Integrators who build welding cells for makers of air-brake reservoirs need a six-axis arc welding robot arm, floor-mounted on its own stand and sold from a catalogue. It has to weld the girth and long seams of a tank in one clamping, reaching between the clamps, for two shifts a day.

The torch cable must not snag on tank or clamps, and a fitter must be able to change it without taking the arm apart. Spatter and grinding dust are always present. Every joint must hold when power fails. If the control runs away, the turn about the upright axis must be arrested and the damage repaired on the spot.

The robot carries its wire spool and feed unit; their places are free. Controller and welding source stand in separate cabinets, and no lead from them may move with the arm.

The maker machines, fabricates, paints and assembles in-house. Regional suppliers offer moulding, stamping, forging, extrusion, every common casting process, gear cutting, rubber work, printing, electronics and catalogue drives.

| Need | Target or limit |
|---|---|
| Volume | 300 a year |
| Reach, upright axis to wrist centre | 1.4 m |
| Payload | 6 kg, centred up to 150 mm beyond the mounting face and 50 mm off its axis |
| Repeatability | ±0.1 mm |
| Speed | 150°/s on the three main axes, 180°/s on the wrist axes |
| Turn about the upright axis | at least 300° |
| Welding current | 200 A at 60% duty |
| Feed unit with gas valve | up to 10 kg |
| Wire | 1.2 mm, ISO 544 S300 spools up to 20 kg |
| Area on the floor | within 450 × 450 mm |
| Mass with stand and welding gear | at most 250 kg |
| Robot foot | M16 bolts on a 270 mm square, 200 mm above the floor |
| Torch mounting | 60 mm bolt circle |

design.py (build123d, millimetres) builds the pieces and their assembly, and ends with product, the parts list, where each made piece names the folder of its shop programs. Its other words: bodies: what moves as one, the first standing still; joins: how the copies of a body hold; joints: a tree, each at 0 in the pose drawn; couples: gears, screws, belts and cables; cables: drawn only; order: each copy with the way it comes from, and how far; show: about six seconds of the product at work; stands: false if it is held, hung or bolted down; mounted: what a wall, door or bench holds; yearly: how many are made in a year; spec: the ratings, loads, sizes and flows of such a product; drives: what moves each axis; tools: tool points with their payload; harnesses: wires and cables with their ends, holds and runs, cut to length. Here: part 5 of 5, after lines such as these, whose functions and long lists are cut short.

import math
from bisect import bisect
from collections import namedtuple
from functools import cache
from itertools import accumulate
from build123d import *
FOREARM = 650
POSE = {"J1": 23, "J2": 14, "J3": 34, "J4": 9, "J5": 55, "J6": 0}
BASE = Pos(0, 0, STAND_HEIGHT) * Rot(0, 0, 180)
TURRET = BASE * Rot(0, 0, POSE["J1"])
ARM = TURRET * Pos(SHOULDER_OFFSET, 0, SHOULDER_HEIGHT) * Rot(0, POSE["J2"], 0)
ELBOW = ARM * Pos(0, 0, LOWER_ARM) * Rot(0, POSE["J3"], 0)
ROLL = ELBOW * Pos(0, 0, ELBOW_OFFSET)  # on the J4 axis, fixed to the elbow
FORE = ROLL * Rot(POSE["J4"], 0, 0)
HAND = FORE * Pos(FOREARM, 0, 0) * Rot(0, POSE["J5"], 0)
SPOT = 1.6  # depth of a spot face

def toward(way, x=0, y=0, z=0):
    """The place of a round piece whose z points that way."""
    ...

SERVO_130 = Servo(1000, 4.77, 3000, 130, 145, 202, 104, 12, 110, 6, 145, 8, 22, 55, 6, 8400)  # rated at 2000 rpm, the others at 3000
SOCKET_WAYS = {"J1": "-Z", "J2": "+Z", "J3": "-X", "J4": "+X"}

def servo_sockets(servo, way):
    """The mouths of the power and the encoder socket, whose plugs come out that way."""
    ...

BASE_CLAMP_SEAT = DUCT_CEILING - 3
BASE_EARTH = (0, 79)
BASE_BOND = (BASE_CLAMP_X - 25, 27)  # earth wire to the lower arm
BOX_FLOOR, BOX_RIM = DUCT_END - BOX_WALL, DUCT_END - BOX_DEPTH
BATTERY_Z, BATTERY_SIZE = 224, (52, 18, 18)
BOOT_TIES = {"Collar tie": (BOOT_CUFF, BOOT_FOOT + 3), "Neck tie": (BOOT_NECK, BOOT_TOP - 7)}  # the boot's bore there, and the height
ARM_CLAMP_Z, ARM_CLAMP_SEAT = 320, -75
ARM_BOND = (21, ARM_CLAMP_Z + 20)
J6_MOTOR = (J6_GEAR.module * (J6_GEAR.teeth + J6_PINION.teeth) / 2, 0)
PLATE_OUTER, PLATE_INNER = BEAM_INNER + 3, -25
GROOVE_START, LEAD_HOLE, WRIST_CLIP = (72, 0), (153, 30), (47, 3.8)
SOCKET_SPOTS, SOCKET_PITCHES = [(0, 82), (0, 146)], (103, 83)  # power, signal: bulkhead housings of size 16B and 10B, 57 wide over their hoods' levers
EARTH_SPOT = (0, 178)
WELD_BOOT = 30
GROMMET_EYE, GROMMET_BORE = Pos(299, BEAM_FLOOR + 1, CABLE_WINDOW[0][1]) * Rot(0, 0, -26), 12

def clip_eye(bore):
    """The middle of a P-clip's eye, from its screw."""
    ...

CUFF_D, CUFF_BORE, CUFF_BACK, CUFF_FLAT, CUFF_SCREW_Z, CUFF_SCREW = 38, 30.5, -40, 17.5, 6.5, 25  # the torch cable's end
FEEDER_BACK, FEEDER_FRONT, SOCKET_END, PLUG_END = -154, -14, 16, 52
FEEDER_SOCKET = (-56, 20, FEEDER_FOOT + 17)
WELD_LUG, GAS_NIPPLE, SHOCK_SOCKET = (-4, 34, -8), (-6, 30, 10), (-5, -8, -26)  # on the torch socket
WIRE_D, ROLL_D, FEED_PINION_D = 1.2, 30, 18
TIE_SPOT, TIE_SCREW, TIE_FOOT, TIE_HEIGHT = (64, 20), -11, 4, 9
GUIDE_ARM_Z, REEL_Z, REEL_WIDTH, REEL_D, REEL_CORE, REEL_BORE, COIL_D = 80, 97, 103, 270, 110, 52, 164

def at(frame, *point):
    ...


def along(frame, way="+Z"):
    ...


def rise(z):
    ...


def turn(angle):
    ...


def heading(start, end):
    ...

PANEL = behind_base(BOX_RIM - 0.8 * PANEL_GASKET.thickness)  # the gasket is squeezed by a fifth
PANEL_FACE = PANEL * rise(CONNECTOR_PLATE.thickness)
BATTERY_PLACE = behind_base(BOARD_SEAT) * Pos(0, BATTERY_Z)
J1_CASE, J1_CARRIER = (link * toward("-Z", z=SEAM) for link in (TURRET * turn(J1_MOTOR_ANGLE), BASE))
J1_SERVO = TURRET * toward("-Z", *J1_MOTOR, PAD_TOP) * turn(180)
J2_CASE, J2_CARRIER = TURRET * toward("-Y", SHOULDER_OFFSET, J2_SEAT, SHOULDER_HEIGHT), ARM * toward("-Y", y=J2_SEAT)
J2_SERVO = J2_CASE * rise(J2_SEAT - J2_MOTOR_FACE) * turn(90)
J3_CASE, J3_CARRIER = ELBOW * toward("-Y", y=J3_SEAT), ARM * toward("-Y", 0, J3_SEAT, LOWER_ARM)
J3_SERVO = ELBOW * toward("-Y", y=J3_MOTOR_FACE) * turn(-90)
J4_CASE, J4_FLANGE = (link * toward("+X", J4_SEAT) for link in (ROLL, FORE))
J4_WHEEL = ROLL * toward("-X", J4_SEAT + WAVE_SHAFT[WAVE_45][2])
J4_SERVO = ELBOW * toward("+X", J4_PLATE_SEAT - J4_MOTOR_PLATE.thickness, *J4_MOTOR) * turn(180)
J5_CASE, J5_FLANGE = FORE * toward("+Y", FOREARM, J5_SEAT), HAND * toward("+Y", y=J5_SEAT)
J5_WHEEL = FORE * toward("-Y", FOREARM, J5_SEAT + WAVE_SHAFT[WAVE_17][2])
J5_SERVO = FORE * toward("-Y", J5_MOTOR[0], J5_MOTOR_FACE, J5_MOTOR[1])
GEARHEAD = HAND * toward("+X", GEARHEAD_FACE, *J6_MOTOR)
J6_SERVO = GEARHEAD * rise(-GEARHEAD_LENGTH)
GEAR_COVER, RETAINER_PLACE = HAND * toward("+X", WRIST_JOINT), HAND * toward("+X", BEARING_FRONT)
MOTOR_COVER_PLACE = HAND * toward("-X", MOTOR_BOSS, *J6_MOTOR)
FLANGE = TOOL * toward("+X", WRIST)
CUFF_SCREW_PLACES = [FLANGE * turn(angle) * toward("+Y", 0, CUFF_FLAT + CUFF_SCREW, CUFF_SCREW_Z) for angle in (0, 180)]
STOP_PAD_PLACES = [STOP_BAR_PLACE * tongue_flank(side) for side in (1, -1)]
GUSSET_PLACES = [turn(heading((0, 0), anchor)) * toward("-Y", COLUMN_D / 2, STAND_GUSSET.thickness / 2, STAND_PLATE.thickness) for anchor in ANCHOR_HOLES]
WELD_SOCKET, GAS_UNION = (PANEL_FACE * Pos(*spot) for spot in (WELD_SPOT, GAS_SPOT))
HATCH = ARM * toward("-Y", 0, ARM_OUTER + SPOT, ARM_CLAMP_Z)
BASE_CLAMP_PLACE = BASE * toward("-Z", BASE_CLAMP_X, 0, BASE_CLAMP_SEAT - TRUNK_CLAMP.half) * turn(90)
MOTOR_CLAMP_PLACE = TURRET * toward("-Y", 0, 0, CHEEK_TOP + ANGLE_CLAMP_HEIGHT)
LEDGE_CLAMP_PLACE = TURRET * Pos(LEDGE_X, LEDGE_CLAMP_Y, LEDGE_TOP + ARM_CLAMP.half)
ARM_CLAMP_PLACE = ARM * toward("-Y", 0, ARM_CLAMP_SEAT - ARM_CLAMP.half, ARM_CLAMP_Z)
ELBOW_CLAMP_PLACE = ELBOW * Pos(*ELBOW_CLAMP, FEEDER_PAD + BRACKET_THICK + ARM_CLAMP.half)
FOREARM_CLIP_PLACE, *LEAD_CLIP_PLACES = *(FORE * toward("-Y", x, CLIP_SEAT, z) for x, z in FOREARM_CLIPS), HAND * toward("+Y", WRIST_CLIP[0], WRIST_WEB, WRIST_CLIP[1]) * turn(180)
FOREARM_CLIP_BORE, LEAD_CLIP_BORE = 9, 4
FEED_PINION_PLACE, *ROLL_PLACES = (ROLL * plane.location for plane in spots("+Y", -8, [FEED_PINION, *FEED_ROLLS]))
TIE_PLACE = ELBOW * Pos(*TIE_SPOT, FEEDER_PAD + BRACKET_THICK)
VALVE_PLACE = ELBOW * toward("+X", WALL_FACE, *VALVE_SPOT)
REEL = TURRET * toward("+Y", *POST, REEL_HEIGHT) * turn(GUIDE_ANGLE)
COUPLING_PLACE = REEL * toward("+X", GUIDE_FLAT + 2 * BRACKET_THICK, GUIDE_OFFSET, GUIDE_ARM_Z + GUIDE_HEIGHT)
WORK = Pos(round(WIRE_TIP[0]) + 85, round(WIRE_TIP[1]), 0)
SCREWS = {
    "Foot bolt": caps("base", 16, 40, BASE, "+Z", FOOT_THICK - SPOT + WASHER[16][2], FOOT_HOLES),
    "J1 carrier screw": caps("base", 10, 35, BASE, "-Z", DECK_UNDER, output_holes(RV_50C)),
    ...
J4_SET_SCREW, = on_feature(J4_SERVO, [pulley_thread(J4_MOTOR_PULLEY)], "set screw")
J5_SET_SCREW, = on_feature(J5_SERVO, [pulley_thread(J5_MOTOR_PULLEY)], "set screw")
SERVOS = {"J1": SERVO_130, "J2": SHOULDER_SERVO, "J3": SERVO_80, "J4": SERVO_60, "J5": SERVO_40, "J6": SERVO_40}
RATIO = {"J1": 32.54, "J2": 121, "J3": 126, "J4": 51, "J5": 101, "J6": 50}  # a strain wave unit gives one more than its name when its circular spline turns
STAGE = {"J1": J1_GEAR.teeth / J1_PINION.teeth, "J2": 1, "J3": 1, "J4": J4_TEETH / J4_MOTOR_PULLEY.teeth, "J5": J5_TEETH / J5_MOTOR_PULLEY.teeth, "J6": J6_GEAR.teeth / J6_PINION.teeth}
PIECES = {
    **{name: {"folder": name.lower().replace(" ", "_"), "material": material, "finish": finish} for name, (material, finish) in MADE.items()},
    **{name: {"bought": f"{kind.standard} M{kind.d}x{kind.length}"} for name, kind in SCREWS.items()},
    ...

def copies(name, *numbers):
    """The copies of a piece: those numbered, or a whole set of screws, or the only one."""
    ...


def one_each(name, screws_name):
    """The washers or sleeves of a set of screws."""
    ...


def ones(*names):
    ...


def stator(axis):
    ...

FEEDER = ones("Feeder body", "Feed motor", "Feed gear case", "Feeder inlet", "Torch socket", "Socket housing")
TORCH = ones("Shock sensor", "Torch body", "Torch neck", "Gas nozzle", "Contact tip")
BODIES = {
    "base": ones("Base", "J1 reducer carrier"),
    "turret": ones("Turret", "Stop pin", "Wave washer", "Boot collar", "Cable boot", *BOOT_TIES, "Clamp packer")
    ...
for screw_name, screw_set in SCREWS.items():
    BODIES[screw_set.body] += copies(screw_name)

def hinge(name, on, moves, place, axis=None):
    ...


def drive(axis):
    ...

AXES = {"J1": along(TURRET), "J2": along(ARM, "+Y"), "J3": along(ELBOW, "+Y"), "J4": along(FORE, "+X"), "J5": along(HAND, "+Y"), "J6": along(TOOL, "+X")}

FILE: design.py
JOINTS = [
    hinge("J1", "base", "turret", J1_CASE, AXES["J1"]), hinge("J2", "turret", "lower arm", J2_CASE, AXES["J2"]), hinge("J3", "lower arm", "elbow", J3_CASE, AXES["J3"]),
    hinge("J4", "elbow", "forearm", J4_CASE, AXES["J4"]), hinge("J5", "forearm", "wrist", J5_CASE, AXES["J5"]), hinge("J6", "wrist", "tool", RETAINER_PLACE, AXES["J6"]),
    hinge("J1 sleeve", "turret", "J1 sleeve", J1_CASE, AXES["J1"]), hinge("J1 rotor", "turret", "J1 rotor", J1_SERVO, AXES["J1"]),
    hinge("J2 rotor", "turret", "J2 rotor", J2_SERVO, AXES["J2"]), hinge("J3 rotor", "elbow", "J3 rotor", J3_SERVO, AXES["J3"]),
    hinge("J4 input", "elbow", "J4 input", J4_CASE, AXES["J4"]), hinge("J4 rotor", "elbow", "J4 rotor", J4_SERVO, AXES["J4"]),
    hinge("J5 input", "forearm", "J5 input", J5_CASE, AXES["J5"]), hinge("J5 rotor", "forearm", "J5 rotor", J5_SERVO, AXES["J5"]),
    hinge("J6 pinion", "wrist", "J6 pinion", GEARHEAD, AXES["J6"]), hinge("J6 rotor", "wrist", "J6 rotor", J6_SERVO, AXES["J6"]),
    hinge("feed", "elbow", "feed", FEED_PINION_PLACE),  # run by the welding source, not by the robot's controller
    *(hinge(f"roll {k}", "elbow", f"roll {k}", place) for k, place in enumerate(ROLL_PLACES, 1)),
    {**hinge("reel", "turret", "reel", REEL * rise(REEL_Z)), "holds_by": ones("Hub sleeve", "Reel hub")},
]
COUPLES = [
    {"follows": "J1 sleeve", "drive": "J1", "ratio": -RATIO["J1"], "between": ones("J1 input sleeve", "J1 reducer carrier"), "unit": True},
    {"follows": "J1 rotor", "drive": "J1 sleeve", "ratio": -STAGE["J1"], "between": ones("J1 pinion", "Centre gear")},
    {"follows": "J2 rotor", "drive": "J2", "ratio": RATIO["J2"], "between": ones("J2 input gear", "J2 reducer carrier"), "unit": True},
    {"follows": "J3 rotor", "drive": "J3", "ratio": -RATIO["J3"], "between": ones("J3 input gear", "J3 reducer carrier"), "unit": True},
    {"follows": "J4 input", "drive": "J4", "ratio": RATIO["J4"], "between": ones("J4 wave generator", "J4 circular spline"), "unit": True},
    {"follows": "J4 rotor", "drive": "J4 input", "between": ones("J4 motor pulley", "J4 pulley"), "belt": "J4 belt-1"},
    {"follows": "J5 input", "drive": "J5", "ratio": RATIO["J5"], "between": ones("J5 wave generator", "J5 circular spline"), "unit": True},
    {"follows": "J5 rotor", "drive": "J5 input", "between": ones("J5 motor pulley", "J5 pulley"), "belt": "J5 belt-1"},
    {"follows": "J6 pinion", "drive": "J6", "ratio": -STAGE["J6"], "between": ones("J6 pinion", "J6 gear")},
    {"follows": "J6 rotor", "drive": "J6 pinion", "ratio": -RATIO["J6"], "between": ones("J6 gearhead input", "J6 gearhead output"), "unit": True},
    *({"follows": f"roll {k}", "drive": "feed", "ratio": -FEED_PINION_D / ROLL_D, "between": [f"Feed roll-{k}", "Feed pinion-1"], "unit": True} for k in (3, 4)),
    *({"follows": f"roll {upper}", "drive": f"roll {lower}", "ratio": -1, "between": copies("Feed roll", upper, lower), "unit": True} for upper, lower in ((1, 4), (2, 3))),
]
JOINS = [
    *([*pair, "weld"] for pair in (("Stand column-1", "Stand plate-1"), ("Stand column-1", "Stand top-1"), ones("Reel post", "Post foot"), ones("Reel spindle", "Reel post"), ones("Guide arm", "Reel spindle"))),
    *([gusset, other, "weld"] for gusset in copies("Stand gusset", 1, 2, 3, 4) for other in ones("Stand plate", "Stand column", "Stand top")),
    *([*pair, "press"] for pair in (
        ("J1 lip seal-1", "Turret-1"), ("J1 lip seal-2", "Turret-1"), ones("J2 lip seal", "Turret"), ones("J3 lip seal", "Elbow housing"), ones("Spindle lip seal", "Wrist body"),
        ones("Flange lip seal", "Bearing retainer"), ones("Stop pin", "Turret"), ones("Boot collar", "Turret"), ("Wrist diamond pin-1", "Wrist body-1"),
        *zip(copies("Output dowel", 1, 2, 3, 4), ones("J1 reducer carrier", "J2 reducer carrier", "J3 reducer carrier", "Forearm")),
        ones("Sleeve bearing inner", "J1 input sleeve"), ("Sleeve bearing inner-2", "J1 input sleeve-1"), ones("Foot dowel", "Stand top"), ones("Foot diamond pin", "Stand top"),
        ones("Wrist dowel", "Wrist body"), ones("Cover diamond pin", "Wrist body"), ("Wrist diamond pin-2", "Tool flange-1"))),
    *([*ones(f"{which} edge trim", "Lower arm"), "glue"] for which in ("Lower", "Upper")),
    *([pad, "Stop bar-1", "glue"] for pad in copies("Stop pad", 1, 2)),
    *([*ones(tie, "Cable boot"), "clamp"] for tie in BOOT_TIES),
    [*ones("Reservoir", "Cradle"), "rests"],
]


# ================================================================ order of assembly
def put(names, frame=None, way="+Z", travel=80):
    """One step: the copies come to their place from that way of the frame."""
    names = names if isinstance(names, list) else [names] if names.startswith("@") else copies(names)
    return {"put": names, **({"from": along(frame, way), "travel": travel} if frame else {})}


def screw_in(*names, beyond=10):
    return [put(name, SCREWS[name].places[0], travel=SCREWS[name].length + beyond) for name in names]


def stretch_on(name):
    return {"put": copies(name), "in_place": "opened"}


def group(name, *steps):
    return {"group": name, "steps": list(steps)}


def motor(axis):
    return stator(axis) + ones(f"{axis} rotor")


def cycloidal_unit(axis, case):
    return [put(ones(f"{axis} reducer case", f"{axis} reducer carrier") + copies(f"{axis} main bearing", 1, 2)), stretch_on(f"{axis} case O-ring"), put(f"{axis} carrier O-ring", case),
            put(copies("Output dowel", int(axis[1])), case)]


def sleeve_bearing(number):
    return copies("Sleeve bearing outer", number) + copies("Sleeve bearing inner", number)


def close_clamp(name, number, place, screws_name):
    return [put(copies(name, number), place, travel=45), *screw_in(screws_name)]


# The turret is built upside down, and the arm is craned onto its stand; here the base and the stand come from below
ORDER = [
    put("Turret"), put("Boot collar", TURRET, "-Z", 110), put(copies("J1 lip seal", 1), TURRET, "-Z"), put(copies("J1 lip seal", 2), TURRET), put("J2 lip seal", TURRET, "+Y"),
    group("J1 sleeve", put("J1 input sleeve"), put(sleeve_bearing(1), BASE, "-Z"), put("Centre gear", BASE), *screw_in("Centre gear screw"), put(sleeve_bearing(2), BASE)),  # pressed by their inner rings
    group("J1 reducer", *cycloidal_unit("J1", J1_CASE), put("@J1 sleeve", BASE)), put("Stop pin", TURRET, "-Z"), put("Wave washer", TURRET, "-Z"),
    put("@J1 reducer", TURRET, "-Z"), *screw_in("J1 case screw"),
    put("Base", BASE, "-Z"), put(copies("Grease plug", 7), BASE, "-Y"), *screw_in("J1 carrier screw"), group("cable tube", put("Cable tube"), stretch_on("Tube O-ring")), put("@cable tube", BASE, "-Z", 240), *screw_in("Tube screw"),
    group("stop bar", put("Stop bar"), *(put(copies("Stop pad", k), place, travel=10) for k, place in enumerate(STOP_PAD_PLACES, 1))), put("@stop bar", BASE, "-Y"), *screw_in("Stop bar screw"),
    put("Connector box", BASE, "-X"), *screw_in("Box screw", "Base earth screw"), put("Encoder board", BASE, "-X"), *screw_in("Board screw"),
    put("Battery", BASE, "-X"), put("Battery strap", BASE, "-X"), *screw_in("Strap screw"),
    group("reel post", put("Post foot"), put("Reel post", TURRET), put("Reel spindle", REEL), put("Guide arm", REEL, travel=130)),
    put("@reel post", TURRET), *screw_in("Post screw", beyond=300),
    group("J1 drive", put(motor("J1")), put("J1 pinion", J1_SERVO), put("J1 pinion washer", J1_SERVO), *screw_in("J1 pinion screw")),
    put("@J1 drive", TURRET, travel=360), *screw_in("J1 servo screw"),
    group("J2 reducer", *cycloidal_unit("J2", J2_CASE)), put("@J2 reducer", J2_CASE), *screw_in("J2 case screw"),
    group("J2 drive", put(motor("J2")), put("J2 input gear", J2_SERVO), *screw_in("J2 draw screw")), put("@J2 drive", TURRET, "+Y", 170), *screw_in("J2 servo screw"),
    put(copies("Grease plug", 1, 2, 3), TURRET, travel=20), put("Clamp angle", TURRET), *screw_in("Angle screw"),
    group("lower arm", put("Lower arm"), put(copies("Stop block", 1, 3), ARM, "+Y"), put(copies("Stop block", 2), ARM, "+Y"),
          put(copies("J2 stop sleeve", 1, 2) + copies("J3 stop sleeve", 1, 2), ARM, "+Y"), *screw_in("J2 stop screw", "J3 stop screw"), put(ones("Lower edge trim", "Upper edge trim"), ARM, "-Y"),
          put(copies("Blanking screw", 1, 2), ARM, "+X")),
    put("@lower arm", ARM, "-Y"), put(one_each("J2 carrier washer", "J2 carrier screw"), ARM, "-Y"), *screw_in("J2 carrier screw"),

    group("elbow", put("Elbow housing"), put("J3 lip seal", ELBOW, "+Y"), put(ones("Spare gland", "Lifting eye"), ELBOW), put(copies("Gauge plug", 2), ELBOW, "+X"), put(copies("Grease plug", 6), ELBOW, "-X"),
          group("J3 reducer", *cycloidal_unit("J3", J3_CASE)), put("@J3 reducer", J3_CASE), *screw_in("J3 case screw"),
          group("J3 drive", put(motor("J3")), put("J3 input gear", J3_SERVO), *screw_in("J3 draw screw")), put("@J3 drive", ELBOW, "+Y", 120), *screw_in("J3 servo screw"),
          group("J4 reducer", put(ones("J4 reducer case", "J4 circular spline", "J4 main bearing", "J4 wave generator")), put("J4 pulley", J4_WHEEL), *screw_in("J4 pulley screw")),
          put("@J4 reducer", ELBOW, "+X", 110), *screw_in("J4 case screw"), put("Front cover", ELBOW, "+X"), *screw_in("Front cover screw"),
          group("J4 drive", put(motor("J4")), put("J4 motor plate", J4_SERVO), *screw_in("J4 servo screw"), put("J4 motor pulley", J4_SERVO), put("J4 set screw", J4_SET_SCREW)),
          put("@J4 drive", ELBOW, "-X"), {"put": ones("J4 belt"), "in_place": "threaded"}, put(copies("J4 plate washer", 1, 2, 3, 4), ELBOW, "-X", 130), *screw_in("J4 plate screw", beyond=120),
          {"put": ones("Back cover"), "path": [[travel * v for v in along(ELBOW, way)] for way, travel in (("-X", 20), ("+Z", 220))]}, *screw_in("Back cover screw")),
    put("@elbow", ELBOW, "+Y"), put(one_each("J3 carrier washer", "J3 carrier screw"), ARM, "-Y"), *screw_in("J3 carrier screw"),
    put(copies("Grease plug", 4, 5), ARM, "-Y"), put(copies("Hub cap", 1, 2), ARM, "-Y"), *screw_in("Hub cap screw"),

    put("Bore liner", FORE, "+X", 130), group("forearm", put("Forearm"), put(copies("Output dowel", 4), FORE, "-X")),
    put("@forearm", FORE, "+X"), *screw_in("Root screw"), put("Gauge plug", FORE, "+Y"),
    put(ones("J5 reducer case", "J5 circular spline", "J5 main bearing", "J5 wave generator"), J5_CASE), *screw_in("J5 case screw"), put("J5 pulley", J5_WHEEL),
    group("J5 drive", put(motor("J5")), put("J5 motor plate", J5_SERVO), *screw_in("J5 servo screw"), put("J5 motor pulley", J5_SERVO), put("J5 set screw", J5_SET_SCREW)),
    put("@J5 drive", J5_SERVO, travel=120), put(copies("J5 plate washer", 1, 2, 3), J5_SERVO), *screw_in("J5 plate screw"),
    {"put": ones("J5 belt"), "in_place": "threaded"}, put("J5 pulley flange", J5_WHEEL), *screw_in("J5 pulley screw"),  # the belt slides onto the open pulley, and the flange shuts it in
    group("wrist body", put("Wrist body"), put(copies("Wrist diamond pin", 1), HAND, "-Y"), put("Spindle lip seal", HAND, "+X"), put(ones("Wrist dowel", "Cover diamond pin"), HAND, "+X")),
    put("Wrist sleeve", HAND, "+Y"), put("@wrist body", HAND, "+Y"), *screw_in("J5 output screw"),
    group("J6 drive", put(ones("J6 gearhead case", "J6 gearhead output", "J6 gearhead input")), put(motor("J6"), J6_SERVO, "-Z"), *screw_in("J6 servo screw")),
    put("@J6 drive", HAND, "-X"), *screw_in("Gearhead screw"),
    group("split pinion", put("J6 pinion"), put(copies("Take up spring", 1, 2, 3, 4), HAND, "+X"), put("J6 take up gear", HAND, "+X")),  # wound and pinned until the spindle is in
    put("@split pinion", HAND, "+X"), put("J6 pinion washer", HAND, "+X"), *screw_in("J6 pinion screw"),
    group("tool flange", put("Tool flange"), put(copies("Wrist diamond pin", 2), FLANGE)),
    group("spindle", put("Gear cover"), put(ones("J6 bearing outer", "J6 bearing inner"), FLANGE), put("Bearing retainer", FLANGE), *screw_in("Retainer screw"),
          put("Flange lip seal", FLANGE), put("@tool flange", FLANGE), put("J6 gear", FLANGE, "-Z"), *screw_in("Spindle screw")),
    put("@spindle", FLANGE), *screw_in("Gear cover screw", "J6 grease screw"),

    group("feeder bracket", put("Feeder bracket"), put("Gas valve", VALVE_PLACE), *screw_in("Valve screw", beyond=60), put("Tie mount", TIE_PLACE), *screw_in("Tie mount screw")),
    {"put": ["@feeder bracket"], "path": [[travel * v for v in along(ELBOW, way)] for way, travel in (("-X", 8), ("+Z", 260))]}, *screw_in("Bracket screw"),
    group("feeder", put(FEEDER + ones("Feed pinion")), put(copies("Feed roll", 3, 4), ELBOW, "+Y"), put(copies("Feed roll", 1, 2), ELBOW, "+Y"), put("Feeder lid", ELBOW, "+Y")),
    put("@feeder", ELBOW, travel=240), *screw_in("Feeder screw", beyond=230),
    put(ones("Torch plug", "Union nut"), ELBOW, "+X", 20), put("Torch mount", FLANGE), *screw_in("Mount screw"),
    put("Cable cuff", FLANGE, "-Z", 130), *(put(copies("Cuff screw", k), place, travel=40) for k, place in enumerate(CUFF_SCREW_PLACES, 1)), put(TORCH, FLANGE), *screw_in("Sensor screw", beyond=200),

    *screw_in("Base bond screw", "Arm bond screw"), put(copies("Base clamp", 1), BASE_CLAMP_PLACE), put("Clamp packer", MOTOR_CLAMP_PLACE), put(copies("Motor clamp", 1), MOTOR_CLAMP_PLACE),
    put(copies("Arm clamp", 1), LEDGE_CLAMP_PLACE), put(copies("Arm clamp", 3), ARM_CLAMP_PLACE), put(copies("Arm clamp", 5), ELBOW_CLAMP_PLACE),
    *close_clamp("Motor clamp", 2, MOTOR_CLAMP_PLACE, "Motor clamp screw"), {"put": ones("Cable boot"), "in_place": "wound"}, {"put": ones(*BOOT_TIES), "in_place": "tied"},
    *close_clamp("Arm clamp", 2, LEDGE_CLAMP_PLACE, "Ledge clamp screw"), *close_clamp("Arm clamp", 4, ARM_CLAMP_PLACE, "Arm clamp screw"),
    *close_clamp("Arm clamp", 6, ELBOW_CLAMP_PLACE, "Elbow clamp screw"),
    put(ones("Forearm clip", "Lead clip"), FORE, "-Y"), put(copies("Lead clip", 2), FORE, (0, -1, 0.2)),  # on a slant, past the belt
    put(copies("Lead clip", 3), HAND, "+Y", 30), *screw_in("Clip screw", "Wrist clip screw"),
    put("Forearm grommet", FORE, "-Y"), *screw_in("Grommet screw"),
    group("panel", put("Connector plate"), put(ones("Power socket", "Signal socket"), PANEL), *screw_in("Socket screw", "Earth screw"),
          put(ones("Welding socket", "Gas union"), PANEL), put("Socket nut", PANEL, "-Z"), put("Panel gasket", PANEL, "-Z")),
    put("@panel", PANEL), *screw_in("Panel screw"), *close_clamp("Base clamp", 2, BASE_CLAMP_PLACE, "Base clamp screw"),
    put("Base floor", BASE, "-Z"), *screw_in("Floor screw"), put("Arm hatch", HATCH), *screw_in("Hatch screw"), put("Forearm cover", FORE, "-Y"), *screw_in("Forearm cover screw"),
    put("Wrist inner lid", HAND, "+Y", 30), *screw_in("Inner lid screw"), put("Wrist outer lid", HAND, "-Y"), *screw_in("Outer lid screw"),
    put("Motor cover", MOTOR_COVER_PLACE, travel=120), *screw_in("Motor cover screw"),

    put("Conduit coupling", COUPLING_PLACE), put("Reel guard", REEL, travel=130), *screw_in("Guard screw"),
    put(ones("Hub sleeve", "Reel hub"), REEL, travel=130), put("Hub washer", REEL), *screw_in("Hub screw"), put(ones("Reel", "Wire coil"), REEL, travel=130), put("Reel nut", REEL),
    group("stand", put("Stand plate"), put("Stand column", BASE), put("Stand top", BASE), *(put(copies("Stand gusset", k), place, "+X", 200) for k, place in enumerate(GUSSET_PLACES, 1)),
          put(ones("Foot dowel", "Foot diamond pin"), BASE)),
    put("@stand", BASE, "-Z"), *({"put": copies(name, *pair), "path": [[0, 0, 45], [0, side, 0]]} for name in ("Foot washer", "Foot bolt") for pair, side in (((1, 2), -250), ((3, 4), 250))),
    put("Cradle", WORK, "-X"), put("Reservoir", WORK, "-X", 240),
]

# ================================================================ wiring
# The cabinet, with the six drives, the stop buttons and the contactors that cut the drives, ends at the base's sockets.
#   200 V three-phase from each drive, power socket, fine-stranded PTFE cores in sleeves: J1 5.5 A, J2 9 A, J3 4.2 A, J4 2.6 A, J5 and J6 1.1 A (three times that for seconds)
#   at their peaks J1 and J2 take 16.5 and 27 A of a 40 A contact, J3 12.6 A of two 10 A contacts, and J4 7.8 A of one
#   24 V from each drive's brake relay, two more cores to each motor: 0.3 to 0.9 A; the brakes close when it fails
#   5 V 0.6 A and a twisted data pair for each encoder: signal socket, encoder board, screened cable; 3.6 V backup from the battery through the board
#   screens: unbroken on pin 4 from each encoder's case to the board, whose screws earth them on the box, and on through the signal socket
#   24 V from the welding source: feed motor 3.3 A on the power socket, gas valve 0.2 A on the signal socket
#   the shock sensor's loop opens the stop circuit: the cuff's two pins, torch cable, the central plug's two pins, the socket housing's contacts, signal socket
#   earth: power socket to the connector plate, the base and each servo's frame, and so to the link that carries it; a bonding wire from the base to the lower arm
#   welding plus, 155 A rms (200 A at 60% duty): welding socket on the base, six strands of 10 mm2, torch socket, torch cable; the return is clamped to the work
# Only loose cores and strands, the six thin encoder cables and the gas hose twist with J1, greased in a braid: 490 degrees a metre on the 350 mm that lie on the axis.
# Everything from cabinet and welding source ends on the fixed base, so no lead outside the robot moves.
MOTOR_CABLES = {"J1": (1.5, 5.5, 0.9), "J2": (2.5, 9, 0.9), "J3": (1, 4.2, 0.5), "J4": (0.5, 2.6, 0.4), "J5": (0.25, 1.1, 0.3), "J6": (0.25, 1.1, 0.3)}  # mm2, motor A, brake A
SERVO_PLACES = {"J1": J1_SERVO, "J2": J2_SERVO, "J3": J3_SERVO, "J4": J4_SERVO}
LINK_NETS = ["+5V", "+5V", *(f"{axis}_{line}" for axis in SERVOS for line in ("SD+", "SD-")), "0V", "0V", "SCREEN", "SCREEN"]
INLINE_X, INLINE_Y, INLINE_Z = 485, -62.5, {"J6 motor": 30, "J6 encoder": 16, "J5 motor": 2, "J5 encoder": -12}
SERVICE_CORES = {"feeder": [("FEED+", "0.75 mm2 red", 3.3), ("FEED-", "0.75 mm2 black", 3.3)], "shock": [("SHOCK1", "0.34 mm2 white", 0.1), ("SHOCK2", "0.34 mm2 brown", 0.1)],
                 "valve": [("GAS+", "0.34 mm2 red", 0.2), ("GAS-", "0.34 mm2 black", 0.2)]}
WELD_AMPS, WELD_STRANDS = 155, 6  # of 10 mm2, crimped into one ferrule at each end; in the torch cable they are laid round gas hose and liner, and bear 560 degrees a metre
WRIST_PLUGS = HAND * toward("-Y", GROOVE_START[0], PLATE_OUTER + 8.5, GROOVE_START[1]) * turn(heading(GROOVE_START, LEAD_HOLE))  # along the groove under the outer lid
WRIST_PLUG_SPOTS = {"J6 motor": (44, -3.3, 0), "J6 encoder": (44, 4.2, 0)}


def cores(line):
    """Net, colour and amps of each core of an axis's motor or encoder cable."""
    axis, kind = line.split()
    _, amps, brake = MOTOR_CABLES[axis]
    if kind == "motor":
        return [(f"{axis}_U", "red", amps), (f"{axis}_V", "white", amps), (f"{axis}_W", "black", amps), ("PE", "green-yellow", 0), (f"{axis}_BK+", "brown", brake), (f"{axis}_BK-", "blue", brake)]
    return [("+5V", "red", 0.1), ("0V", "black", 0.1), ("VBAT", "orange", 0.01), ("SCREEN", "screen", 0), (f"{axis}_SD+", "blue", 0.02), (f"{axis}_SD-", "violet", 0.02)]


def cable(kind, d, start, end, lines, pins=(1, 1)):
    return {"kind": kind, "d": d, "from": start, "to": end, "cores": [[net, str(pins[0] + k), str(pins[1] + k), colour, amps] for k, (net, colour, amps) in enumerate(lines)]}


def socket_cores():
    """The power socket's cores: the phases of J1 and J2 on its six 40 A contacts, and each phase of J3 as two half cores on two contacts, with a twin crimp
    at the motor. The stop loop and the gas valve follow the encoders on the signal socket."""
    heavy, light = [], []
    for axis, (size, _, _) in MOTOR_CABLES.items():
        for pin, (net, colour, amps) in enumerate(cores(f"{axis} motor"), 1):
            count = 2 if axis == "J3" and pin <= 3 else 1
            core = (net, f"{axis} motor.{pin}", f"{min(size, 0.5) if 'BK' in net else size / count:g} mm2 {colour}", amps / count)
            (heavy if axis in ("J1", "J2") and pin <= 3 else light).extend([core] * count)
    feeder, shock, valve = ([(net, f"{plug}.{pin}", size, amps) for pin, (net, size, amps) in enumerate(lines, 1)] for plug, lines in SERVICE_CORES.items())
    return [[net, f"{socket}.{pin}", goal, f"{size} PTFE flex 600 V", amps] for socket, first, lines in (("power", 1, heavy + light + feeder), ("signal", len(LINK_NETS) + 1, shock + valve))
            for pin, (net, goal, size, amps) in enumerate(lines, first)]


def weld_strands(start, goal, kind):
    return [["WELD+", start, goal, f"10 mm2 {kind} black", round(WELD_AMPS / WELD_STRANDS)]] * WELD_STRANDS


def sleeved(*via, cover="sleeve"):
    return {"via": list(via), "cover": cover}


def end(on, by, frame, point, out, row=None, **more):
    return {"on": on, "by": by, "at": at(frame, *point), "out": along(frame, out), **({"row": along(frame, row)} if row else {}), **more}


def panel_end(drawn, by, spot, **more):
    return end("Connector plate-1", by, PANEL_FACE, (*spot, -8), "-Z", "+X", drawn=drawn, **more)


def servo_ends(axis):
    plugs = ("M23 6", "M12 6") if SERVOS[axis].frame == SERVO_130.frame else ("M12 power 6", "M8 6")
    return {f"{axis} {kind}": end(f"{axis} servo-1", by, SERVO_PLACES[axis], mouth, SOCKET_WAYS[axis], keyed="by axis label and length")
            for kind, by, mouth in zip(("motor", "encoder"), plugs, servo_sockets(SERVOS[axis], SOCKET_WAYS[axis]))}


def inline(line, out, **more):
    return end("Forearm-1", "Micro-Fit 2x3" if "motor" in line else "DF11 2x3", FORE, (INLINE_X, INLINE_Y, INLINE_Z[line]), out, "+Z", keyed="by colour and key", **more)


def wrist_inline(line, out, **more):
    return end("Wrist body-1", inline(line, out)["by"], WRIST_PLUGS, WRIST_PLUG_SPOTS[line], out, "+Z", **more)


def servo_leads(axis, point, out, plugs, holds, runs):
    """The fine leads of a wrist servo, which lie still up to their plugs; the data pair is twisted and screened."""
    lines = list(plugs)
    return {"name": f"{axis} leads", "after": "Arm clamp-6", "holds": holds, "runs": runs,
            "ends": {"servo": end(f"{axis} servo-1", "lead", {"J5": J5_SERVO, "J6": J6_SERVO}[axis], point, out, "+X", pitch=0.9), **plugs},
            "wires": [[net, f"{line}.{k}", f"servo.{6 * n + k}", f"AWG26 PTFE {colour}", amps] for n, (line, count) in enumerate(zip(lines, (6, 3))) for k, (net, colour, amps) in enumerate(cores(line)[:count], 1)],
            "cables": [cable("2x0.08 screened twisted pair PTFE robot cable", 2, lines[1], "servo", cores(lines[1])[3:], (4, 10))]}


def held(by, place, point=(0, 0, 0), way="+Y"):
    return {"by": by, "at": at(place, *point), "along": along(place, way)}


def lead_clip(number):
    return held(f"Lead clip-{number}", LEAD_CLIP_PLACES[number - 1], clip_eye(LEAD_CLIP_BORE), "+X")


def led(frame, *points):
    return [at(frame, *point) for point in points]


ARM_HARNESS = {
    "name": "Arm", "after": "Arm clamp-5",
    "ends": {
        "power": panel_end("Power socket-1", "heavy-duty 43", SOCKET_SPOTS[0], amps=10),  # the small contacts' rating; pins 1 to 6 bear 40 A
        "signal": panel_end("Signal socket-1", "heavy-duty 42", SOCKET_SPOTS[1], amps=10),
        "link": {"board": "Encoder board-1", "ref": "J7"},
        "earth": end("Earth screw-1", "ring M4", PANEL, (*EARTH_SPOT, 0), "+X", "-Z"),
        "base earth": end("Base earth screw-1", "ring M6", BASE, (BOX_FLOOR + SPOT, *BASE_EARTH), "+Z", "-X"),
        "base bond": end("Base bond screw-1", "ring M4", BASE, (*BASE_BOND, BASE_CLAMP_SEAT), "-X", "-Z"),
        "arm bond": end("Arm bond screw-1", "ring M4", ARM, (ARM_BOND[0], ARM_CLAMP_SEAT, ARM_BOND[1]), "+Z", "-Y"),
        "weld": end("Welding socket-1", "screw", WELD_SOCKET, (0, 0, -WELD_BOOT), "-Z", amps=300, mm2=70),
        "gas": end("Gas union-1", "fitting", GAS_UNION, (0, 0, -12), "-Z"),
        **{f"{axis} board": {"board": "Encoder board-1", "ref": axis, "out": along(BASE, "-Z"), "keyed": "by axis label and length"} for axis in SERVOS},
        **{name: plug for axis in SERVO_PLACES for name, plug in servo_ends(axis).items()},
        **{line: inline(line, "-X") for line in INLINE_Z},
        "feeder": end("Feeder body-1", "M12 4", ROLL, FEEDER_SOCKET, "+X", "+Y"),
        "shock": end("Socket housing-1", "Superseal 2", ROLL, SHOCK_SOCKET, "-Z", "+Y", keyed="by length"),
        "valve": end("Gas valve-1", "Superseal 2", VALVE_PLACE, (0, -8.5, 36), "-Y", "+X", keyed="by length"),
        "valve inlet": end("Gas valve-1", "fitting", VALVE_PLACE, (-25, 0, 12), "-X"),
        "torch": end("Torch socket-1", "screw", ROLL, WELD_LUG, "+Y", amps=350, mm2=70),
    },
    "holds": {
        "base": held("Base clamp-2", BASE_CLAMP_PLACE), "motors": held("Motor clamp-2", MOTOR_CLAMP_PLACE), "ledge": held("Arm clamp-2", LEDGE_CLAMP_PLACE),
        "arm": held("Arm clamp-4", ARM_CLAMP_PLACE), "elbow": held("Arm clamp-6", ELBOW_CLAMP_PLACE),
        "bracket": {"tie": "Tie mount-1", "at": at(TIE_PLACE, 0, 0, TIE_HEIGHT + 10), "along": along(ELBOW, "+Y")},
        "forearm": held("Forearm clip-1", FOREARM_CLIP_PLACE, clip_eye(FOREARM_CLIP_BORE), "+X"),
    },

    "runs": [
        ["power", 170, "base"], ["base bond", 75, *led(BASE, (-220, 16, 56)), "base"], ["power", 150, *led(PANEL, (42, 128, -22)), "earth"],
        ["power", 135, *led(BASE, (-245, 8, 125)), "base earth"], ["weld", 140, "base"], ["gas", 165, "base"],
        {"via": ["signal", 100, "link"], "cover": "twisted"}, ["signal", 200, *led(BASE, (-244, -30, 90)), "base"],
        *([f"{axis} board", 170, *led(BASE, (-238, 22 - 9 * k, 76)), "base"] for k, axis in enumerate(SERVOS)),
        sleeved("base", 545, *led(BASE, (-60, 0, 30), (0, 0, 85), (0, 0, 200), (0, 0, 350)), "motors", cover="braid"),
        sleeved("motors", 475, *led(TURRET, (30, 22, 515), (62, 46, 470), (48, 38, 360), (44, -50, 298)), "ledge"),
        sleeved("motors", 210, "J1 motor"), ["motors", 170, "J1 encoder"],
        sleeved("motors", 150, "J2 motor"), ["motors", 210, "J2 encoder"],
        sleeved("ledge", 620, *led(TURRET, (108, -282, 385)), *led(ARM, (0, -215, 100), (0, -112, 222)), "arm", cover="blue sleeve"),
        ["arm", 110, *led(ARM, (24, -92, 380)), "arm bond"],
        sleeved("arm", 580, *led(ARM, (0, -112, 418), (0, -230, 470)), *led(ELBOW, (55, -230, 85)), "elbow"),
        sleeved("elbow", 141, "bracket"),
        sleeved("bracket", 125, "J3 motor"), ["bracket", 165, "J3 encoder"], sleeved("bracket", 100, "J4 motor"), ["bracket", 130, "J4 encoder"],
        sleeved("bracket", 95, "feeder"), sleeved("bracket", 100, "shock"), ["bracket", 175, *led(ELBOW, (30, 88, 136)), "torch"],
        sleeved("bracket", 245, *led(ELBOW, (0, 62, 96), (-90, 110, 92)), "valve"), ["bracket", 270, *led(ELBOW, (0, 62, 118), (-110, 62, 135)), "valve inlet"],
        sleeved("elbow", 472, *led(ROLL, (42, -55, -40), (85, -21, -3), (150, -21, 0)), *led(FORE, (225, -21, 4)), *led(FORE * GROMMET_EYE, (-16, 0, 0), (16, 0, 0)), "forearm"),
        *(["forearm", length, line] for line, length in zip(INLINE_Z, (90, 95, 95, 102))),
    ],
    "wires": [*socket_cores(), *weld_strands("weld.1", "torch.1", "PTFE flex"), ["PE", "base bond.1", "arm bond.1", "2.5 mm2 PTFE flex green-yellow"],
              *(["PE", "power.43", f"{stud}.1", "2.5 mm2 green-yellow"] for stud in ("earth", "base earth")),
              *([net, f"signal.{k}", f"link.{k}", "AWG26 " + {"+5V": "red", "0V": "black", "SCREEN": "green"}.get(net, "blue" if k % 2 else "violet"), 0.3 if "V" in net else 0.02]
                for k, net in enumerate(LINK_NETS, 1))],
    "cables": [
        *(cable("5x0.14 screened PTFE torsion robot cable", 3.6, f"{axis} board", f"{axis} encoder", cores(f"{axis} encoder")) for axis in SERVOS),
        {"kind": "PU hose 6x4 black", "d": 6, "from": "gas", "to": "valve inlet"},
    ],
}
HARNESSES = [
    ARM_HARNESS,
    servo_leads("J5", (0, 24, -12), "+Y", {line: inline(line, "+X", mates=f"Arm.{line}") for line in ("J5 motor", "J5 encoder")},
                {"fork": {"at": at(FORE, 470, INLINE_Y, -31), "along": along(FORE, "-X")}, "floor": lead_clip(1)},
                [["J5 motor", 110, *led(FORE, (525, INLINE_Y, -16)), "fork"], ["J5 encoder", 70, *led(FORE, (510, INLINE_Y, -22)), "fork"], ["fork", 115, "floor", 105, *led(FORE, (300, -68, 0)), "servo"]]),
    # The wrist cable is J5's wearing part, and is plugged at both ends. Its loose fine-stranded wires bear 3900 degrees a metre and take 1600 on the 75 mm that lie
    # on the axis; the two data wires are twisted with the screen's drain wire, and a greased braid keeps all of them off the sleeve
    {"name": "Wrist cable", "after": "Arm clamp-6", "holds": {"clip": lead_clip(2), "groove": lead_clip(3)},
     "ends": {**{line: inline(line, "+X", mates=f"Arm.{line}") for line in WRIST_PLUG_SPOTS}, **{f"{line} wrist": wrist_inline(line, "-X") for line in WRIST_PLUG_SPOTS}},
     "runs": [["J6 motor", 72, "clip"], ["J6 encoder", 74, "clip"],
              sleeved("clip", 224, *led(FORE, (595, -87, -2), (630, -113, 0), (FOREARM, -92, 0)), *led(HAND, (0, -48, 0), (18, -30, -8)), "groove", cover="braid"),
              *(["groove", length, f"{line} wrist"] for line, length in zip(WRIST_PLUG_SPOTS, (65, 70)))],
     "wires": [[net, f"{line}.{k}", f"{line} wrist.{k}", f"AWG26 PTFE flex 600 V {colour.replace('screen', 'green')}", amps]
               for line in WRIST_PLUG_SPOTS for k, (net, colour, amps) in enumerate(cores(line), 1)]},
    servo_leads("J6", (0, 22, -8), "+Z", {line: wrist_inline(line, "+X", mates=f"Wrist cable.{line} wrist", fitted_in_place=True) for line in WRIST_PLUG_SPOTS},
                {"fork": {"at": at(HAND, LEAD_HOLE[0], -18, LEAD_HOLE[1]), "along": along(HAND, "+Y")}},
                [["J6 motor", 55, "fork"], ["J6 encoder", 60, "fork"], {"via": ["fork", 150, *led(HAND, (LEAD_HOLE[0], 55, LEAD_HOLE[1]), (132, J6_MOTOR[0], 27)), "servo"], "cover": "ties"}]),
    {"name": "Battery lead", "after": "Battery strap-1",
     "ends": {"cell": end("Battery-1", "lead", BATTERY_PLACE, (20, -BATTERY_SIZE[1] / 2, 12), "-Y", "+X"), "board": {"board": "Encoder board-1", "ref": "J8"}}, "runs": [["cell", 45, "board"]],
     "wires": [["CELL", "cell.1", "board.1", "AWG26 red", 0.01], ["0V", "cell.2", "board.2", "AWG26 black", 0.01]]},
    {"name": "Gas hose", "ends": {"valve": end("Gas valve-1", "fitting", VALVE_PLACE, (25, 0, 12), "+X"), "torch": end("Torch socket-1", "fitting", ROLL, GAS_NIPPLE, "+Y")},
     "runs": [["valve", 255, *led(ROLL, (-90, 170, 5), (-25, 85, 18)), "torch"]], "cables": [{"kind": "PU hose 6x4 black", "d": 6, "from": "valve", "to": "torch"}]},
    {"name": "Torch cable", "after": "Cable cuff-1",  # a coaxial torsion cable: J4 and J6 together twist it by 400 degrees a metre at most; the liner turns freely in its ends
     "ends": {"feeder": end("Torch plug-1", "mould", ROLL, (PLUG_END, 0, 0), "+X", pitch=7), "torch": end("Cable cuff-1", "ferrule", FLANGE, (0, 0, 0), "-Z", pitch=7, amps=350, mm2=70)},
     "holds": {"cuff": held("Cable cuff-1", FLANGE, (0, 0, CUFF_BACK + 10), "+Z")},
     "runs": [sleeved("feeder", 895, *led(FORE, (215, 6, 0), (357, 6, 36), (484, 6, 92), (598, 6, 127), (688, 4, 114), (735, 2, 60), (748, 0, -20)), *led(HAND, (140, 0, 2)), "cuff", cover="conduit 23"),
              ["cuff", 25, "torch"]],
     "wires": [*weld_strands("feeder.1", "torch.1", "flex"),
               *([net, f"feeder.{k}", f"torch.{k}", f"{size} flex", amps] for k, (net, size, amps) in enumerate(SERVICE_CORES["shock"], 2))],
     "cables": [{"kind": "PU hose 5x3 black", "d": 5, "from": "feeder", "to": "torch"}, {"kind": "wire liner hose 4.5x2", "d": 4.5, "from": "feeder", "to": "torch"}]},
]
CONDUIT = [  # 2 m long: the loop behind the reel pays out as J2 and J3 lean forward
    ["turret", at(COUPLING_PLACE, 0, 0, 60), along(COUPLING_PLACE)], ["turret", at(TURRET, -750, 140, 670), along(TURRET, (-0.4, -0.9, 0.2))],
    ["turret", at(TURRET, -710, -50, 740), along(TURRET, (0.7, -0.6, 0.4))],
    ["turret", at(TURRET, -460, -50, 820), along(TURRET, (0.8, 0.6, 0))], ["turret", at(TURRET, -230, -15, 880), along(TURRET, (0.7, -0.25, 0.65))],
    ["lower arm", at(TURRET, -115, -48, 1025), along(TURRET, (0.5, -0.1, 0.85))], ["elbow", at(ELBOW, -380, -10, -25), along(ELBOW, (-0.3, 0.1, 1))],
    ["elbow", at(ELBOW, -375, 0, 125), along(ELBOW, (0.6, 0, 0.8))], ["elbow", at(ROLL, FEEDER_BACK - 70, 0, 0), along(ELBOW, "+X")],
]


# ================================================================ welding program: J1 to J6, turn of the reel, seconds, arc on
PROGRAM = [
    ((22, 8, -10, -22, 6, -36), 0, 0.6, False), ((19.9, 8.3, -5.9, -23.4, 0.4, -36), 0, 0.3, False),
    ((15.3, -5.4, 6.9, -21.4, -11, -18), 25, 0.4, True), ((9.1, -14.1, 14.9, -15.3, -17.5, 0), 50, 0.4, True),  # girth seam
    ((0.7, -14.6, 16.2, -3.5, -16.4, 18), 75, 0.4, True), ((-11, -3.4, 9.5, 11.7, -5.4, 36), 100, 0.4, True),
    ((-8, -12, 12, 6, -6, 30), 100, 0.3, False), ((9.2, -14.6, 15.3, -15.2, -17.5, 0), 100, 0.4, False),
    ((11.6, -20.3, 20.7, -14.5, -17.4, 0), 140, 0.35, True), ((14.3, -26.4, 25.8, -13.7, -16.8, 0), 180, 0.35, True),  # long seam
    ((17.3, -33, 30.7, -12.8, -15.5, 0), 220, 0.35, True), ((17, -37, 27, -12, -8, 0), 220, 0.25, False),
    ((55, -15, -30, 60, -25, 175), 220, 1.1, False), ((0, 0, 0, 0, 0, 0), 220, 1.1, False),  # clear of the work, and back
]

product = {
    "name": "Six-axis arc welding robot with hollow wrist",
    "yearly": 300,
    "pieces": PIECES,
    "bodies": BODIES,
    "joins": JOINS,
    "joints": JOINTS,
    "couples": COUPLES,
    "drives": [drive(axis) for axis in SERVOS],
    "tools": [{"on": "Tool flange-1", "at": at(FLANGE), "payload_kg": 6}],
    "harnesses": HARNESSES,
    "cables": [  # the welding wire, and its conduit, which hangs free: its middle points ride on the nearest links
        {"d": WIRE_D, "finish": "copper", "through": [["turret", at(COUPLING_PLACE, 0, 0, -190), along(COUPLING_PLACE)], ["turret", at(COUPLING_PLACE), along(COUPLING_PLACE)]]},
        {"d": 8, "finish": "black rubber", "through": CONDUIT},
        {"d": 20, "finish": "black rubber", "through": CONDUIT[4:6]},  # chafing sleeve
        {"d": 14, "finish": "zinc steel", "through": CONDUIT[-2:]},  # spring against kinks at the feeder's inlet
    ],
    "order": ORDER,
    "show": [{"move": {**dict(zip(POSE, angles)), "reel": reel, "feed": round(-reel * COIL_D / FEED_PINION_D)}, "seconds": seconds, "steady": welding}
             for angles, reel, seconds, welding in PROGRAM],
    "stands": False,
    "mounted": ["Stand plate-1", "Cradle-1"],
    "spec": {"grams": 224000, "mates": [["Tool flange-1", "PCD 60"], ["Base-1", "holes 270"]],
             "loads": [{"on": "Tool flange-1", "newtons": 180}, {"on": "Feeder bracket-1", "newtons": 300}, {"on": "Reel hub-1", "newtons": 400}],  # 6 and 10 kg at 3 g, 20 kg at 2 g
             "flows": [{"of": "argon", "bar": 3, "in": at(VALVE_PLACE, -23, 0, 12), "out": at(VALVE_PLACE, 23, 0, 12), "bore": 2}]},
}
